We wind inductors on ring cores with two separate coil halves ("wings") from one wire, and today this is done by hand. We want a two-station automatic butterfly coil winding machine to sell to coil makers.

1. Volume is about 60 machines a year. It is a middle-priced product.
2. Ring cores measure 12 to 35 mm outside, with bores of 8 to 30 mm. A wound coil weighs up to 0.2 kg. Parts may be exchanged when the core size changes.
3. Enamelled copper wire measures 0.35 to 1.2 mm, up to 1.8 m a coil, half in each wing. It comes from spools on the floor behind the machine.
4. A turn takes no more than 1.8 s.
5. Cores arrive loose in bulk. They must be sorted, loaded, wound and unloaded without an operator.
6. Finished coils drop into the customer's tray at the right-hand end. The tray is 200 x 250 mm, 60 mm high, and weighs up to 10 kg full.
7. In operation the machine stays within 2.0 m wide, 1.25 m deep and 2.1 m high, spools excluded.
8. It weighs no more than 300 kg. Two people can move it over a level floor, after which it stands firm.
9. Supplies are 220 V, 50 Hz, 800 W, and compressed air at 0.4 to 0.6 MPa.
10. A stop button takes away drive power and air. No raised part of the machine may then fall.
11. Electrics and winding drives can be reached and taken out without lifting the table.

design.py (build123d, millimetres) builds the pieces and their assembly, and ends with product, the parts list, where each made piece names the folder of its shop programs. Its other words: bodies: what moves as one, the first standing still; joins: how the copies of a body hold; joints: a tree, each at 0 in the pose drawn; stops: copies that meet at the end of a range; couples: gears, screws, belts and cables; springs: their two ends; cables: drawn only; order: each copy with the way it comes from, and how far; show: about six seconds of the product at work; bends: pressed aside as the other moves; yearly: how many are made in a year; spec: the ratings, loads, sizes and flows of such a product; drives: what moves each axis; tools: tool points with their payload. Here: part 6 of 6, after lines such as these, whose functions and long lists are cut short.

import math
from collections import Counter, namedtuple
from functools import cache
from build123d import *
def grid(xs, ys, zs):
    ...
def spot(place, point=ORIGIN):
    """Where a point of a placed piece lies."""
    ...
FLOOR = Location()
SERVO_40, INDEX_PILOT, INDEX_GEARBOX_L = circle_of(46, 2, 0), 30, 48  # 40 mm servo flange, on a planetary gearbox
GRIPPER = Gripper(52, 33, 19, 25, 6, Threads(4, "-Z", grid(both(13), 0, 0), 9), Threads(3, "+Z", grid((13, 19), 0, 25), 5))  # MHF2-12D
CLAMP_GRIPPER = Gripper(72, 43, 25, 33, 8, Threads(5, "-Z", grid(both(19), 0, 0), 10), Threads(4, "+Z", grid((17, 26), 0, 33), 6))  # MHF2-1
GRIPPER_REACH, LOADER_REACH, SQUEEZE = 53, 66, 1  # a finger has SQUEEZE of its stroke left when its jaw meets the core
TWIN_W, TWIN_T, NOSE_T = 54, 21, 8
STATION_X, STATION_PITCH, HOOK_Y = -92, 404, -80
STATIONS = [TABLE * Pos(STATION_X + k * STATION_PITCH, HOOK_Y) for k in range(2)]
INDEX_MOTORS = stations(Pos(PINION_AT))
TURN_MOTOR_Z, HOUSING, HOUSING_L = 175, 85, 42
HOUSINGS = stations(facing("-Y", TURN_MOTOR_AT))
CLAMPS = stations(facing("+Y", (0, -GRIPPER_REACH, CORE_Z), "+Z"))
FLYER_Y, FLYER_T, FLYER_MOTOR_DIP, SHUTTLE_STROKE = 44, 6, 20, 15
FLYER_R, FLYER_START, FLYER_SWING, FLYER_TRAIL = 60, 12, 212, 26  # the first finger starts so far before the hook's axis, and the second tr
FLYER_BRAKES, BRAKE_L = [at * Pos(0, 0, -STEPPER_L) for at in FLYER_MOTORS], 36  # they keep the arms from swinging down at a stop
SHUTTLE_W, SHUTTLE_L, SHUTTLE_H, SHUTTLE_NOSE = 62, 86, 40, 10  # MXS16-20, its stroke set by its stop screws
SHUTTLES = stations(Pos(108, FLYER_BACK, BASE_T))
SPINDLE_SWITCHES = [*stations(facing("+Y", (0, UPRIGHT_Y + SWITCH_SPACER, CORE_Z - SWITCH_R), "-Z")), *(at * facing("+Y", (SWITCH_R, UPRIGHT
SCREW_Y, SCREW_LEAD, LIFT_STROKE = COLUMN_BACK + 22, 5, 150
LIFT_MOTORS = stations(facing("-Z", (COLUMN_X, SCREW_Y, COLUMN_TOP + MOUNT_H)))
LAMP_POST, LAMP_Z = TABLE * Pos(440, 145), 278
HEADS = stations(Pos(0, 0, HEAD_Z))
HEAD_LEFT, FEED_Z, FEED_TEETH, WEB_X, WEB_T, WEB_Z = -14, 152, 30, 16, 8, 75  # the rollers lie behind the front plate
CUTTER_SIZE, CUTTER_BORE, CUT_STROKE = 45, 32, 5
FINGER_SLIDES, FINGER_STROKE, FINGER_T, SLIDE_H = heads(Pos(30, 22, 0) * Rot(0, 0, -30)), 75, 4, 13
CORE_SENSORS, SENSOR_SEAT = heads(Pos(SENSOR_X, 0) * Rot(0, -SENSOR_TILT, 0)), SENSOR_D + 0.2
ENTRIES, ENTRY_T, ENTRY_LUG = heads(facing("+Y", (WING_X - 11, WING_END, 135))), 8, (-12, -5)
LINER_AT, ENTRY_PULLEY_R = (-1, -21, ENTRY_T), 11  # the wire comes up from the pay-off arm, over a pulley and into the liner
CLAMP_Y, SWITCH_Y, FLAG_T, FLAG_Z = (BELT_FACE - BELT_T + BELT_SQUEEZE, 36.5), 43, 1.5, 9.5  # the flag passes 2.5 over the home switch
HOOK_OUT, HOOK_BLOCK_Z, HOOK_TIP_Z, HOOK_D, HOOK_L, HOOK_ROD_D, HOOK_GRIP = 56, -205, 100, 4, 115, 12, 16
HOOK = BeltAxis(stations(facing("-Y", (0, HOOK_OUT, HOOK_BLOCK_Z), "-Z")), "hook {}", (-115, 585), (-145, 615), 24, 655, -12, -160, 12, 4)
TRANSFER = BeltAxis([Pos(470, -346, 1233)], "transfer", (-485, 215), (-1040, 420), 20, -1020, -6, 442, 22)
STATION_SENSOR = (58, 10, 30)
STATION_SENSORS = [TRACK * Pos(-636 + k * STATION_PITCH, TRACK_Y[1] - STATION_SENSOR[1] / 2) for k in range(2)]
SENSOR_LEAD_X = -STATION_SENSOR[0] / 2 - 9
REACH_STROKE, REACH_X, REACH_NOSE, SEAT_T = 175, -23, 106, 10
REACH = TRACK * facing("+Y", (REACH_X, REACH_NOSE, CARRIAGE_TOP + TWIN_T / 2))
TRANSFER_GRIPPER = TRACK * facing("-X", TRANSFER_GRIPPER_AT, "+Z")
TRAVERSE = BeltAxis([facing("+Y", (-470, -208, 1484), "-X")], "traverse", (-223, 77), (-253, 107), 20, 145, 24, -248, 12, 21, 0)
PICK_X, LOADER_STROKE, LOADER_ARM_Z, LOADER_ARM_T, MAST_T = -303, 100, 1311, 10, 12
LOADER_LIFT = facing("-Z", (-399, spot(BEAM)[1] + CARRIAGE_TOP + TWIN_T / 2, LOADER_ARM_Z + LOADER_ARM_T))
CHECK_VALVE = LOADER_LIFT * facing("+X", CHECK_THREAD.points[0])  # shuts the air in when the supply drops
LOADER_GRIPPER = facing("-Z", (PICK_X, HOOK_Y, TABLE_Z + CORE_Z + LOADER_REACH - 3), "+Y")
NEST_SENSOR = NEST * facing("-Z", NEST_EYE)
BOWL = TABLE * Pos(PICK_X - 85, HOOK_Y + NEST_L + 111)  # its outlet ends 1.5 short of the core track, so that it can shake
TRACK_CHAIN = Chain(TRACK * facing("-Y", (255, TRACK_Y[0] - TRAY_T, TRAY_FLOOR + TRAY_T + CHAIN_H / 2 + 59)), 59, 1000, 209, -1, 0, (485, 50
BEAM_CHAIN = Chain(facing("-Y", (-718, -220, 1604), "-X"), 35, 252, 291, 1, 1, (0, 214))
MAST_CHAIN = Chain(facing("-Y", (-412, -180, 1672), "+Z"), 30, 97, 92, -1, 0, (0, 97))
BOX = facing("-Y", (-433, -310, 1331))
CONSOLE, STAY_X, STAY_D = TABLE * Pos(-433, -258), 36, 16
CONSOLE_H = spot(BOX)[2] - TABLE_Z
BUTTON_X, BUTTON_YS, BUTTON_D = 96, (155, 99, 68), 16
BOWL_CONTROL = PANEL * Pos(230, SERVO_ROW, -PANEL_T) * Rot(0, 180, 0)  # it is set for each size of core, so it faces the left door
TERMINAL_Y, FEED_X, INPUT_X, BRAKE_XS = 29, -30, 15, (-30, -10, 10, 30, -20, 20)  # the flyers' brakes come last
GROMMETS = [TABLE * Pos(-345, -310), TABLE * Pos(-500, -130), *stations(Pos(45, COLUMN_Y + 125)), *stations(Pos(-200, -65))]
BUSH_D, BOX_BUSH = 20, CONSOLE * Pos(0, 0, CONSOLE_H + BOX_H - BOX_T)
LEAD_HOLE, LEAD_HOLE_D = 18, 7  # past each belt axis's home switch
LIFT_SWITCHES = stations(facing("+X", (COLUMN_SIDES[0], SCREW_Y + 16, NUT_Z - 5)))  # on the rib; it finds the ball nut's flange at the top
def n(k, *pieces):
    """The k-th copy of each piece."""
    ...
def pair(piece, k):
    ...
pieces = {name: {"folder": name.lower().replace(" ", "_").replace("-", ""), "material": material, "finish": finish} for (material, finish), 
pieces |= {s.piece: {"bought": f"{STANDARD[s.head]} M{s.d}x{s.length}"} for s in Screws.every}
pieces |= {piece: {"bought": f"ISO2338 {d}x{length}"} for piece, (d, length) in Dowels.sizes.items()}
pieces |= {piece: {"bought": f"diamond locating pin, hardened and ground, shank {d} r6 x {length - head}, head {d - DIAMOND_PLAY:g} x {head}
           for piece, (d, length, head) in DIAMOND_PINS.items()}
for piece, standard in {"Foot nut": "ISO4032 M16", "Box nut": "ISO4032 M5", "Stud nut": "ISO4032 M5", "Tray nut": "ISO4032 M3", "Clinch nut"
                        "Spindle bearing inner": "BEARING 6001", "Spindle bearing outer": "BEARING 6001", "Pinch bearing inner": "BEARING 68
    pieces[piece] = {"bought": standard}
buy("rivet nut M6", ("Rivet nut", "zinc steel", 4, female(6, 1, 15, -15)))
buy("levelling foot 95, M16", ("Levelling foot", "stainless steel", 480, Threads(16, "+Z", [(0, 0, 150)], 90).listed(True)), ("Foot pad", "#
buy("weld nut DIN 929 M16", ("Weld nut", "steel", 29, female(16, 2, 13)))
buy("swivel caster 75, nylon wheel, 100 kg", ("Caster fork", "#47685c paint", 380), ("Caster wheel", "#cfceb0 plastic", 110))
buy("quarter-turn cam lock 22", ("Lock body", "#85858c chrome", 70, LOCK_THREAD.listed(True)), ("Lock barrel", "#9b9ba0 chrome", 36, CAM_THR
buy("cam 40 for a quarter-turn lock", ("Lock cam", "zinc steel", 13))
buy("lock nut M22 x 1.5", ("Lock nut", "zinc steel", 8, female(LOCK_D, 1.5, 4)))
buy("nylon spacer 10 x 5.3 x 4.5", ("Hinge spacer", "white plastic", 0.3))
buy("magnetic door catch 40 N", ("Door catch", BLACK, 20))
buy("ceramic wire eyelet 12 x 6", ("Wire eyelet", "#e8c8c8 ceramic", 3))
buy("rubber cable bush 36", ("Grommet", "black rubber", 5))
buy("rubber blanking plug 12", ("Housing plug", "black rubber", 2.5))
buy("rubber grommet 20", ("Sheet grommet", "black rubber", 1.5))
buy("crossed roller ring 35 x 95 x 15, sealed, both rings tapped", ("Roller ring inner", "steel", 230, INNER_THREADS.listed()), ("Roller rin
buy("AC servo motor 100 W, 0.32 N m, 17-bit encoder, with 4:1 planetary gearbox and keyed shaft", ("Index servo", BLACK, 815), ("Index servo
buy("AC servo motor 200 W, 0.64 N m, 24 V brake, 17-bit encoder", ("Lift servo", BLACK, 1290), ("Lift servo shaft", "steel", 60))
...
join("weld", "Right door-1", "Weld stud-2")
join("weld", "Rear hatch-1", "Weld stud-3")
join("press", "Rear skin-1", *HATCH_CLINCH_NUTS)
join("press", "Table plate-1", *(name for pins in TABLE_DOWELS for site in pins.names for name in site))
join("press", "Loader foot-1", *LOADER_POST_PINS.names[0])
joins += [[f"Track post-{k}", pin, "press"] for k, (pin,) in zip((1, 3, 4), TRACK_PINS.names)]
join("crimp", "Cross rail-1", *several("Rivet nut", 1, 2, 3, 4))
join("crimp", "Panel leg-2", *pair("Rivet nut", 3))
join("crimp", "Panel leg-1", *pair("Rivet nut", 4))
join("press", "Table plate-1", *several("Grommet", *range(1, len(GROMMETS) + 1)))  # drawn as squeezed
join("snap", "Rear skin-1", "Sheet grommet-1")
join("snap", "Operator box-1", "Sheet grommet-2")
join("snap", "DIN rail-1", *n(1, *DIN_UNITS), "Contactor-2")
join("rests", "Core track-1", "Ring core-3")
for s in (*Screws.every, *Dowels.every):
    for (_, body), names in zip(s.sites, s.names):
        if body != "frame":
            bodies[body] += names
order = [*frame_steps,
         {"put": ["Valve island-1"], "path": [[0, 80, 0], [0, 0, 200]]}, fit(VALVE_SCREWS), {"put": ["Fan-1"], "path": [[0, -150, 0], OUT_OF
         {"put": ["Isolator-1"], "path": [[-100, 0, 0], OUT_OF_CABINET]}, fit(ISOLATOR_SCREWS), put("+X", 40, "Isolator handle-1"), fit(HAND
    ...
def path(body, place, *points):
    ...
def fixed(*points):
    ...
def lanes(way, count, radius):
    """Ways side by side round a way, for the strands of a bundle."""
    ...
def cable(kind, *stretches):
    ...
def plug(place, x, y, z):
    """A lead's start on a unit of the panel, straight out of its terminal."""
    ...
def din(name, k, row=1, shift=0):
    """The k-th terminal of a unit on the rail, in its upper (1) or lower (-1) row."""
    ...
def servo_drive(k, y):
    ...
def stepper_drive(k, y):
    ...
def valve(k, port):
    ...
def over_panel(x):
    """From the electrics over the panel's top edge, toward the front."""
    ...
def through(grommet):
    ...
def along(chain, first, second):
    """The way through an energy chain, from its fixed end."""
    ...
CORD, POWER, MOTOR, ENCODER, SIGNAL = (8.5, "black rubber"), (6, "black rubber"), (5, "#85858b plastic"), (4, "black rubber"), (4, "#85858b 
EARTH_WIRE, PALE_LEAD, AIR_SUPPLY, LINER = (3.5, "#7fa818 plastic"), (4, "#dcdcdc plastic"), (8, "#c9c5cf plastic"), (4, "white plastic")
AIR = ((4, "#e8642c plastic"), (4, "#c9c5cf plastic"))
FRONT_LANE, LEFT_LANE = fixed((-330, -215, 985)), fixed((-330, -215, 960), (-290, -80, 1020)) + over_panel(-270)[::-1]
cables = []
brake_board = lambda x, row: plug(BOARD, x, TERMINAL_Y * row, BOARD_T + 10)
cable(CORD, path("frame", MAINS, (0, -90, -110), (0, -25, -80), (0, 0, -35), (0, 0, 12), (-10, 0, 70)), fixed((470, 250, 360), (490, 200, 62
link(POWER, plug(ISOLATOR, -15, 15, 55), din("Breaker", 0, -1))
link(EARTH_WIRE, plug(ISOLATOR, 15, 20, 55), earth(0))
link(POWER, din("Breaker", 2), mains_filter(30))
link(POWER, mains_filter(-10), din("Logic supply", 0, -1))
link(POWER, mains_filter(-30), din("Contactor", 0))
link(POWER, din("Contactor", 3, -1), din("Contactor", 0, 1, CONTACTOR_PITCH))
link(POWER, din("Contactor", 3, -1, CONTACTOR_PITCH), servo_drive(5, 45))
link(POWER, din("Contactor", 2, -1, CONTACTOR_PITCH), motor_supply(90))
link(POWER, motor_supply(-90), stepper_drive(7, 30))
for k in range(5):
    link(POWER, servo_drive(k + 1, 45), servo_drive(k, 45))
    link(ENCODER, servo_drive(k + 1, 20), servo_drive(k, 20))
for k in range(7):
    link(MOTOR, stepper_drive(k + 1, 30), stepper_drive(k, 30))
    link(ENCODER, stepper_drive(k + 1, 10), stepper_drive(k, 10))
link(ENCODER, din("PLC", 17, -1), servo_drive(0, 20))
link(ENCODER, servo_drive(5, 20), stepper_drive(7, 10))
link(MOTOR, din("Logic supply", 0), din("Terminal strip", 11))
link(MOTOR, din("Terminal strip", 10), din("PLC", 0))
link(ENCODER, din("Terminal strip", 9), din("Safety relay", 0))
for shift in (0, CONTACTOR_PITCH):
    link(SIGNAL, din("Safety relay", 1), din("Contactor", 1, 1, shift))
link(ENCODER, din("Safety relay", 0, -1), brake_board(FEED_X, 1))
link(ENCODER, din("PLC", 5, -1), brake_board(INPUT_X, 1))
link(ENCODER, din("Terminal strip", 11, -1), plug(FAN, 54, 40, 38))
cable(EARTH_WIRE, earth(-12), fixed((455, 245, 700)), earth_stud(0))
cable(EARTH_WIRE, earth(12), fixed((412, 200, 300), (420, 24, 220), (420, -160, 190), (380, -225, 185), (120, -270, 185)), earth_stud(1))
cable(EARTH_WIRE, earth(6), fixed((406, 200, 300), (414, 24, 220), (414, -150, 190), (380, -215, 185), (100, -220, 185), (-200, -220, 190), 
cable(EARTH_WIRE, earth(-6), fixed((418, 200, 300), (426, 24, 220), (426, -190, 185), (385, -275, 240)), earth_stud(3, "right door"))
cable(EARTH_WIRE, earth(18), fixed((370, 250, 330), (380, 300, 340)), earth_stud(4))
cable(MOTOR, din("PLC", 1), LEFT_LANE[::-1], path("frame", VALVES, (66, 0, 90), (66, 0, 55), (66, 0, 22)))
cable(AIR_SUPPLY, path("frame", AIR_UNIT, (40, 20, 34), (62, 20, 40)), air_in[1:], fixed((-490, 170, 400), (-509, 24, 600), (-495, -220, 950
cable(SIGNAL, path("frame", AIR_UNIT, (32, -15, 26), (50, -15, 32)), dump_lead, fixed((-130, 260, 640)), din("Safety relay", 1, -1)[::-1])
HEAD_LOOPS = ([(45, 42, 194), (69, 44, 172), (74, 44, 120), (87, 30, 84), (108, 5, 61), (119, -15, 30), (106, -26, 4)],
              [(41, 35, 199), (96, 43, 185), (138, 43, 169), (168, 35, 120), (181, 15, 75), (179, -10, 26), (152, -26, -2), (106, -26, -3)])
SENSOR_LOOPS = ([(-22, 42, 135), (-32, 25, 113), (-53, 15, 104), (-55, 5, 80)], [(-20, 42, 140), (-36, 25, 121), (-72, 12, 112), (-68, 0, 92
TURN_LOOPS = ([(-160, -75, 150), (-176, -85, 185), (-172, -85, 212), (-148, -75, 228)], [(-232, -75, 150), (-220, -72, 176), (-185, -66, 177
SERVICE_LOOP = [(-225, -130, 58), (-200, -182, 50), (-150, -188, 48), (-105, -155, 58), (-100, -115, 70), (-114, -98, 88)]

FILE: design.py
for i, k in enumerate((1, 2)):
    station, head, index, at_head = STATIONS[i], f"head {k}", f"index {k}", HEADS[i]
    rear, near = GROMMETS[2 + i], GROMMETS[4 + i]
    here = lambda *points: path("frame", station, *points)
    plc = lambda j: din("PLC", 2 + 7 * i + j)
    station_x, shuttle = spot(station)[0], f"shuttle {k}"
    for kind, source, z in ((POWER, servo_drive(3 * i, -40), -52), (ENCODER, brake_board(BRAKE_XS[2 * i], -1), -64)):
        cable(kind, source, here((-45, 315, -640), (-45, 200, -830 + z / 4)), path("frame", HOOK.motors[i], (0, -62, z), (0, -42, z)))
    cable(ENCODER, servo_drive(3 * i, -15), here((45, 330, -700)), path("frame", HOOK.motors[i], (-26, 0, -185), (-16, 0, -158)))
    for kind, y, z in ((POWER, -40, -55 - INDEX_GEARBOX_L), (ENCODER, -15, -75 - INDEX_GEARBOX_L)):
        cable(kind, servo_drive(3 * i + 2, y), over_panel(station_x - 150 + y / 4), here((-150, -25, z + 10)), path("frame", INDEX_MOTORS[i], (-18, -62, z), (0, -48, z), (0, -31, z)))
    cable(SIGNAL, plc(0), over_panel(station_x + SWITCH_Y)[:2], path("frame", HOOK.switches[i], (-50, 0, -62), (-10, 0, -42), (LEAD_HOLE - 3, 0, -32), (LEAD_HOLE, 0, -16), (LEAD_HOLE, 0, -2), (LEAD_HOLE - 4, 0, 3.5), (6, 0, 3.5)))

    up, low, behind = lanes([*through(rear), *here((45, 229, 200), (42, 217, 440))], 12, 12), lanes(through(rear), 5, 4.5), here((45, 300, -150))
    cable(POWER, servo_drive(3 * i + 1, -40), behind, up[0], here((40, 217, 610)), path("frame", LIFT_MOTORS[i], (0, -58, -48), (0, -42, -52)))
    cable(ENCODER, brake_board(BRAKE_XS[2 * i + 1], -1), behind, up[1], here((50, 222, 620)), path("frame", LIFT_MOTORS[i], (0, -60, -62), (0, -42, -64)))
    if k == 1:
        cable(ENCODER, servo_drive(1, -15), behind, up[2], here((28, 217, 680)), path("frame", LIFT_MOTORS[0], (-16, -40, -122), (-16, -7, -122)))
    else:  # this lead crosses over on top of the crossbeam
        cable(ENCODER, servo_drive(4, -15), path("frame", STATIONS[0], (45, 300, -150)), lanes(through(GROMMETS[2]), 5, 4.5)[2],
              path("frame", STATIONS[0], (45, 229, 200), (60, 202, 480), (72, 175, 530), (76, 177, 568), (98, 179, 598), (125, 186, 601), (150, 187, 600), (390, 187, 600), (420, 189, 601)),
              here((44, 201, 625), (48, 203, 690)), path("frame", LIFT_MOTORS[1], (-16, -40, -122), (-16, -7, -122)))
    cable(SIGNAL, plc(1), up[3][:4], here((26, 213, 390)), path("frame", LIFT_SWITCHES[i], (26, -4, 6), (6, 0, 3.5)))
    over = lanes(path(head, at_head, (20, 228, 60), (0, 218, 128), (-22, 182, 140), (-23, 127, 132), (-23, 89, 165)), 7, 5.5)
    right = lanes(path(head, at_head, (-22, 58, 190), (10, 38, 202), *HEAD_LOOPS[i]), 3, 2.9)
    left = lanes(path(head, at_head, *SENSOR_LOOPS[i]), 3, 2.9)
    under = lanes([*LEFT_LANE[:-1], *here((-10, 215, -100))], 6, 4.2)
    for port in range(2):
        cable(AIR[port], valve(4 + 2 * i, port), under[port], up[4 + port][:4], over[port], right[port], path(head, FINGER_SLIDES[i], *grid((74, 60), 8 * port - 4, -4)))
        cable(AIR[port], valve(5 + 2 * i, port), under[2 + port], up[6 + port][:4], over[2 + port], left[port],
              path(head, at_head, (-38, -16 - 5 * port, 62), (0, -22 - 5 * port, 66), (24 + 14 * port, -12, 68), (28 + 14 * port, -4, 53)))
        cable(AIR[port], valve(10 + i, port), under[4 + port], (up[11][:3], low[3])[port], here((66 + 8 * port, 232, 42)), path("frame", SHUTTLES[i], *grid(20 * port - 10, (SHUTTLE_L + 28, SHUTTLE_L), 18)))
    cable(SIGNAL, plc(2), up[8][:4], over[4], right[2], path(head, at_head, (84, -20, 20), (61, -16, 22)))
    cable(SIGNAL, plc(3), up[9][:4], over[5], left[2], path(head, CORE_SENSORS[i], (-4, 0, 70), (0, 0, 54)))
    cable(MOTOR, stepper_drive(3 + 2 * i, -25), behind, up[10][:4], over[6], path(head, at_head, (-14, 50, 186), (30, 16, 190), (92, 12, 188), (112, 12, 173)))
    # the wire runs from the entry plate to the rollers in a PTFE liner, whose last bend of radius 30 lies in the straightener's plane
    cable(LINER, path(head, ENTRIES[i], LINER_AT, (*LINER_AT[:2], -12)), path(head, at_head, (-90, 150, 171), (-62, 112, 188), (-24, 70, 211), (0, 30, 220), (0, 9, 211), (0, 0, 190), (0, 0, FEED_Z + 14)))
    to_flyer = lanes([*here((58, 232, 70), (80, 246, 112)), *path(shuttle, FLYER_BRAKES[i], (0, -10, -BRAKE_L - 28), (0, 0, -BRAKE_L - 14), (0, 0, -BRAKE_L))], 2, 4)
    cable(MOTOR, stepper_drive(6 + i, -25), behind, low[0], to_flyer[0])
    cable(ENCODER, brake_board(BRAKE_XS[4 + i], -1), behind, low[4], to_flyer[1])
    cable(SIGNAL, plc(6), low[1], here((20, 228, 45), (-25, 205, 60), (-48, 130, 45)), path(shuttle, SPINDLE_SWITCHES[i + 2], (8, 45, -20), (14, 22, -2), (13, 8, 3.5), (6, 0, 3.5)))

    rise = [*through(near), *here((-205, -70, 45))]
    swing, bight = lanes([*rise, *path(index, station, *TURN_LOOPS[i])], 4, 3.6), lanes([*rise, *here(*SERVICE_LOOP[:3]), *path(index, station, *SERVICE_LOOP[3:])], 4, 3.6)
    to_panel = over_panel(spot(near)[0] - 10) + path("frame", near, (-5, 40, -105))
    for port in range(2):
        cable(AIR[0], valve(8 + i, port), FRONT_LANE, swing[port], path(index, station, (-110, -50 + 5 * port, 212 - 22 * i), (-58, -50 + 4 * port, 168)),
              path(f"turnover {k}", CLAMPS[i], (8 - 16 * port, -33, 7), (8 - 16 * port, -CLAMP_GRIPPER.width / 2, 10)))
    cable(MOTOR, stepper_drive(2 + 2 * i, -25), to_panel, bight[2], path(index, HOUSINGS[i], (-55, -45, HOUSING_L / 2), (-58, -18, HOUSING_L / 2), (-44, -10, HOUSING_L / 2), (-28, -10, HOUSING_L / 2)))
    cable(SIGNAL, plc(4), to_panel, bight[3], path(index, station, (-133, -84, 98), (-122, -64, 95), (-30, -64, 64)), path(index, SPINDLE_SWITCHES[i], (17, -3, 3.5), (6, 0, 3.5)))
    cable(SIGNAL, plc(5), to_panel, lanes(through(near), 2, 10)[0], here((-170, -50, 20), (-125, -46, 16), (-112, -60, 15.5)))
    if k == 1:
        cable(SIGNAL, din("PLC", 10, -1), to_panel, lanes(through(near), 2, 10)[1], here((-212, -42, 34)), path("frame", NEST_SENSOR, (0, 4, 68), (0, 0, 54)))

to_front = lanes([*over_panel(-340), *fixed((-345, -230, 985)), *through(GROMMETS[0])], 5, 10)
cable(PALE_LEAD, stepper_drive(0, -25), to_front[0], fixed((-375, -292, 1145), (-440, -284, 1155), (-495, -278, 1163), (-535, -254, 1168)), path("frame", TRANSFER.motors[0], (0, 28, -40)))
cable(SIGNAL, din("PLC", 1, -1), to_front[1], fixed((-300, -280, 1185), (-20, -280, 1190)), path("frame", TRANSFER.switches[0], (LEAD_HOLE, 6, -38), (LEAD_HOLE, 0, -22), (LEAD_HOLE, 0, -2), (LEAD_HOLE - 4, 0, 3.5), (6, 0, 3.5)))
cable(SIGNAL, din("PLC", 2, -1), to_front[2], fixed((-335, -250, 1180), (-325, -229, 1330), (-312, -229, 1505)), path("frame", TRAVERSE.switches[0], (LEAD_HOLE, 0, -14), (LEAD_HOLE, 0, -2), (LEAD_HOLE - 4, 0, 3.5), (6, 0, 3.5)))
for k, at in enumerate(STATION_SENSORS):
    cable(SIGNAL, din("PLC", 8 + k, -1), to_front[3 + k], fixed((-300, -281, 1191 + 5 * k), *[(-20, -281, 1196)][:k]),
          path("frame", at, (SENSOR_LEAD_X - 14, 0, -38), (SENSOR_LEAD_X, 0, -22), (SENSOR_LEAD_X, 0, 0), (SENSOR_LEAD_X + 3, 0, 8), (-STATION_SENSOR[0] / 2, 0, 10)))
to_carriage = lanes([*through(GROMMETS[0]), *fixed((-341, -325, 1148), (-322, -358, 1184)), *along(TRACK_CHAIN, "frame", "transfer"), *path("transfer", FLOOR, (484, -362, 1306))], 5, 4)
to_nose = lanes([*path("transfer", FLOOR, (476, -325, 1306), (468, -275, 1305), (460, -268, 1335)), *path("reach", FLOOR, (440, -280, 1364), (410, -275, 1371), (380, -268, 1357), (370, -262, 1327), (386, -257, 1298))], 3, 3.2)
for port in range(2):
    cable(AIR[port], valve(0, port), to_carriage[port], path("transfer", REACH, (18, -24, -150 + 20 * port), (0, -22, -160 + 40 * port), (-8, -TWIN_T / 2, -160 + 40 * port)))
    cable(AIR[port], valve(1, port), to_carriage[2 + port], to_nose[port], path("reach", TRANSFER_GRIPPER, (34 - 5 * port, 24, 38), (18 - 8 * port, 28, 16), (16 - 8 * port, GRIPPER.width / 2, 10)))
cable(MOTOR, din("PLC", 3, -1), LEFT_LANE[::-1], to_carriage[4], to_nose[2], path("reach", TRANSFER_GRIPPER, (38, 19, 34), (25, 24, 16), (23, GRIPPER.width / 2, 14)))

to_box = path("frame", CONSOLE, (0, 0, -70), (0, 0, -16), (0, 0, CONSOLE_H - 15), (0, 0, CONSOLE_H + 8))
in_post = lanes(to_box, 8, 6.6)
to_loader = lanes([*path("frame", BOX_BUSH, (0, 0, -40), (0, 0, 6)), *fixed((-441, -243, 1556)), *along(BEAM_CHAIN, "frame", "traverse"), *path("traverse", FLOOR, (-403, -234, 1615), (-402, -226, 1572))], 5, 4)
to_arm = lanes([*path("traverse", FLOOR, (-394, -207, 1563)), *along(MAST_CHAIN, "traverse", "loader lift"), *path("loader lift", FLOOR, (-456, -195, 1562), (-484, -190, 1563), (-488, -152, 1564), (-470, -138, 1520), (-462, -138, 1390), (-400, -112, 1335), (-335, -84, 1330), (-332, -80, 1300))], 3, 3)

lift_ports = (path("traverse", LOADER_LIFT, (42, 0, -235), (TWIN_W / 2, 0, -230)), path("traverse", CHECK_VALVE, (4, -50, 12), (0, -18, 9)))
cable(AIR[0], lift_ports[0][:1], path("traverse", CHECK_VALVE, (0, -30, 40), (0, -5, 36), (0, 0, 22)))  # the air that lowers the lift opens its check valve
for port in range(2):
    cable(AIR[port], valve(2, port), in_post[port], to_loader[port], path("traverse", FLOOR, (-366, -214, 1563), (-360, -170, 1563 - 3 * port)), lift_ports[port])
    cable(AIR[port], valve(3, port), in_post[2 + port], to_loader[2 + port], to_arm[port], path("loader lift", LOADER_GRIPPER, (12 * port - 6, -16.5, 10)))
cable(PALE_LEAD, din("PLC", 4, -1), LEFT_LANE[::-1], in_post[4], to_loader[4], to_arm[2], path("loader lift", LOADER_GRIPPER, (16, -16.5, 6)))
cable(MOTOR, din("PLC", 6, -1), LEFT_LANE[::-1], in_post[5], path("frame", BOX, (-30, 45, -52), (-40, 80, -46), (-40, 90, -30)))
cable(ENCODER, din("Safety relay", 1), LEFT_LANE[::-1], in_post[6], path("frame", BOX, (40, 50, -58), (BUTTON_X, BUTTON_YS[0] - 25, -56), (BUTTON_X, BUTTON_YS[0], -34)))
cable(SIGNAL, din("PLC", 7, -1), LEFT_LANE[::-1], in_post[7], path("frame", BOX, (60, 40, -48), (BUTTON_X, BUTTON_YS[2] - 8, -46), (BUTTON_X, BUTTON_YS[2], -34)))
cable(SIGNAL, path("frame", BOX, (BUTTON_X, BUTTON_YS[2] + 3, -34), (BUTTON_X, BUTTON_YS[2] + 15, -46), (BUTTON_X, BUTTON_YS[1], -34)))
to_left = lanes([*over_panel(-415), *fixed((-475, -85, 1005)), *through(GROMMETS[1])], 2, 6)
cable(PALE_LEAD, stepper_drive(1, -25), to_left[0], fixed((-560, -152, 1165), (-580, -155, 1250), (-584, -148, 1460)), path("frame", TRAVERSE.motors[0], (-20, 28, -28)))
cable(POWER, servo_drive(0, 45), over_panel(-255), fixed((-255, -70, 985), (-245, -150, 850)), plug(BOWL_CONTROL, 0, 30, 90)[::-1])
cable(POWER, plug(BOWL_CONTROL, 0, -30, 90), fixed((-400, -135, 800)), to_left[1][3:], fixed((-515, -110, 1135), (-450, 20, 1120)), path("frame", BOWL, (-22, -110, 30), (-17, -83, 30)))
cable(ENCODER, din("PLC", 16), path("frame", LAMP_POST, (-40, 55, -110), (0, 0, -30), (0, 0, 10), (0, 0, LAMP_Z + 16)))

each = lambda name, value: {name.format(k): value for k in (1, 2)}
TRANSFER_AT = spot(STATIONS[0])[0] - spot(TRANSFER_GRIPPER, (0, 0, GRIPPER_REACH))[0]  # the transfer's jaws at the first station's core
IN_BORE, OVER_WIRE, WINDING_HEAD = 3.5, -68, 135  # the loader's jaws in a core, the hook over the flyer's wire, the head while it winds
WING = (-90, 50)  # the index that a wing covers; beyond it the clamp's jaws themselves enter the wire's plane


def move(seconds, axes=None, **of_both):
    return {"move": {f"{name} {k}": value for name, value in of_both.items() for k in (1, 2)} | (axes or {}), "seconds": seconds}


def turn(**while_pulling):
    """The flyer takes the tail, lays it over the core and presses it into the hook, which pulls it through."""
    return [move(0.1, shuttle=SHUTTLE_STROKE), move(0.05, flyer=40), move(0.1, shuttle=0, flyer=60), move(0.2, flyer=FLYER_SWING), move(0.1, hook=OVER_WIRE), move(0.1, shuttle=SHUTTLE_STROKE),
            move(0.35, hook=HOOK.travel[1], **while_pulling), move(0.1, shuttle=0), move(0.25, flyer=0, hook=HOOK_TIP_Z)]


show = [
    move(0.6, {"loader grip a": IN_BORE}, head=LIFT_STROKE, index=WING[0], hook=HOOK_TIP_Z),
    move(0.5, {"loader lift": LOADER_STROKE}, feed=900),
    move(0.8, head=WINDING_HEAD, finger=FINGER_STROKE, feed=1200, index=WING[1]),
    *turn(),
    move(0.8, index=WING[0], flyer=100),
    move(0.5, turnover=180),
    move(0.15, flyer=0),
    *turn(feed=1850),  # the second wing's wire is still on the spool: the hook draws it from the rollers before it is cut
    move(0.05, cutter=CUT_STROKE),
    move(1, {"transfer": TRANSFER_AT + 20, "transfer grip a": GRIPPER.stroke}, head=0, finger=0, cutter=0),
    move(0.45, {"reach": REACH_STROKE}),
    move(0.1, {"transfer": TRANSFER_AT}),
    move(0.1, {"transfer grip a": SQUEEZE}),
    move(0.15, each("clamp {} a", CLAMP_GRIPPER.stroke - SQUEEZE)),
    move(0.1, {"transfer": TRANSFER_AT + 20}),
    move(0.55, {"reach": 0, "traverse": PICK_X - STATION_X}),
    move(1.35, {"transfer": TRANSFER.travel[1], "loader lift": 0}),
    move(0.45, {"reach": REACH_STROKE}),
    move(0.1, {"transfer grip a": GRIPPER.stroke}),
]
product = {
    "name": "Two-station automatic butterfly coil winder",
    "yearly": 60,
    "pieces": pieces, "bodies": bodies, "joins": joins, "joints": joints, "stops": stops, "couples": couples, "springs": springs, "drives": drives,
    "tools": [{"on": name, "at": spot(at, (0, 0, reach)), "payload_kg": 0.2} for name, at, reach in
              zip([*pair("Clamp gripper", 1), *pair("Gripper", 1)], [*CLAMPS, TRANSFER_GRIPPER, LOADER_GRIPPER], [GRIPPER_REACH] * 3 + [LOADER_REACH])],
    "bends": [n(k, "Tail brush", "Hook rod") for k in (1, 2)], "cables": cables, "order": order, "show": show,
    "spec": {"grams": 239000, "size": [None, 1100, None], "volts": 220, "watts": 800},
}
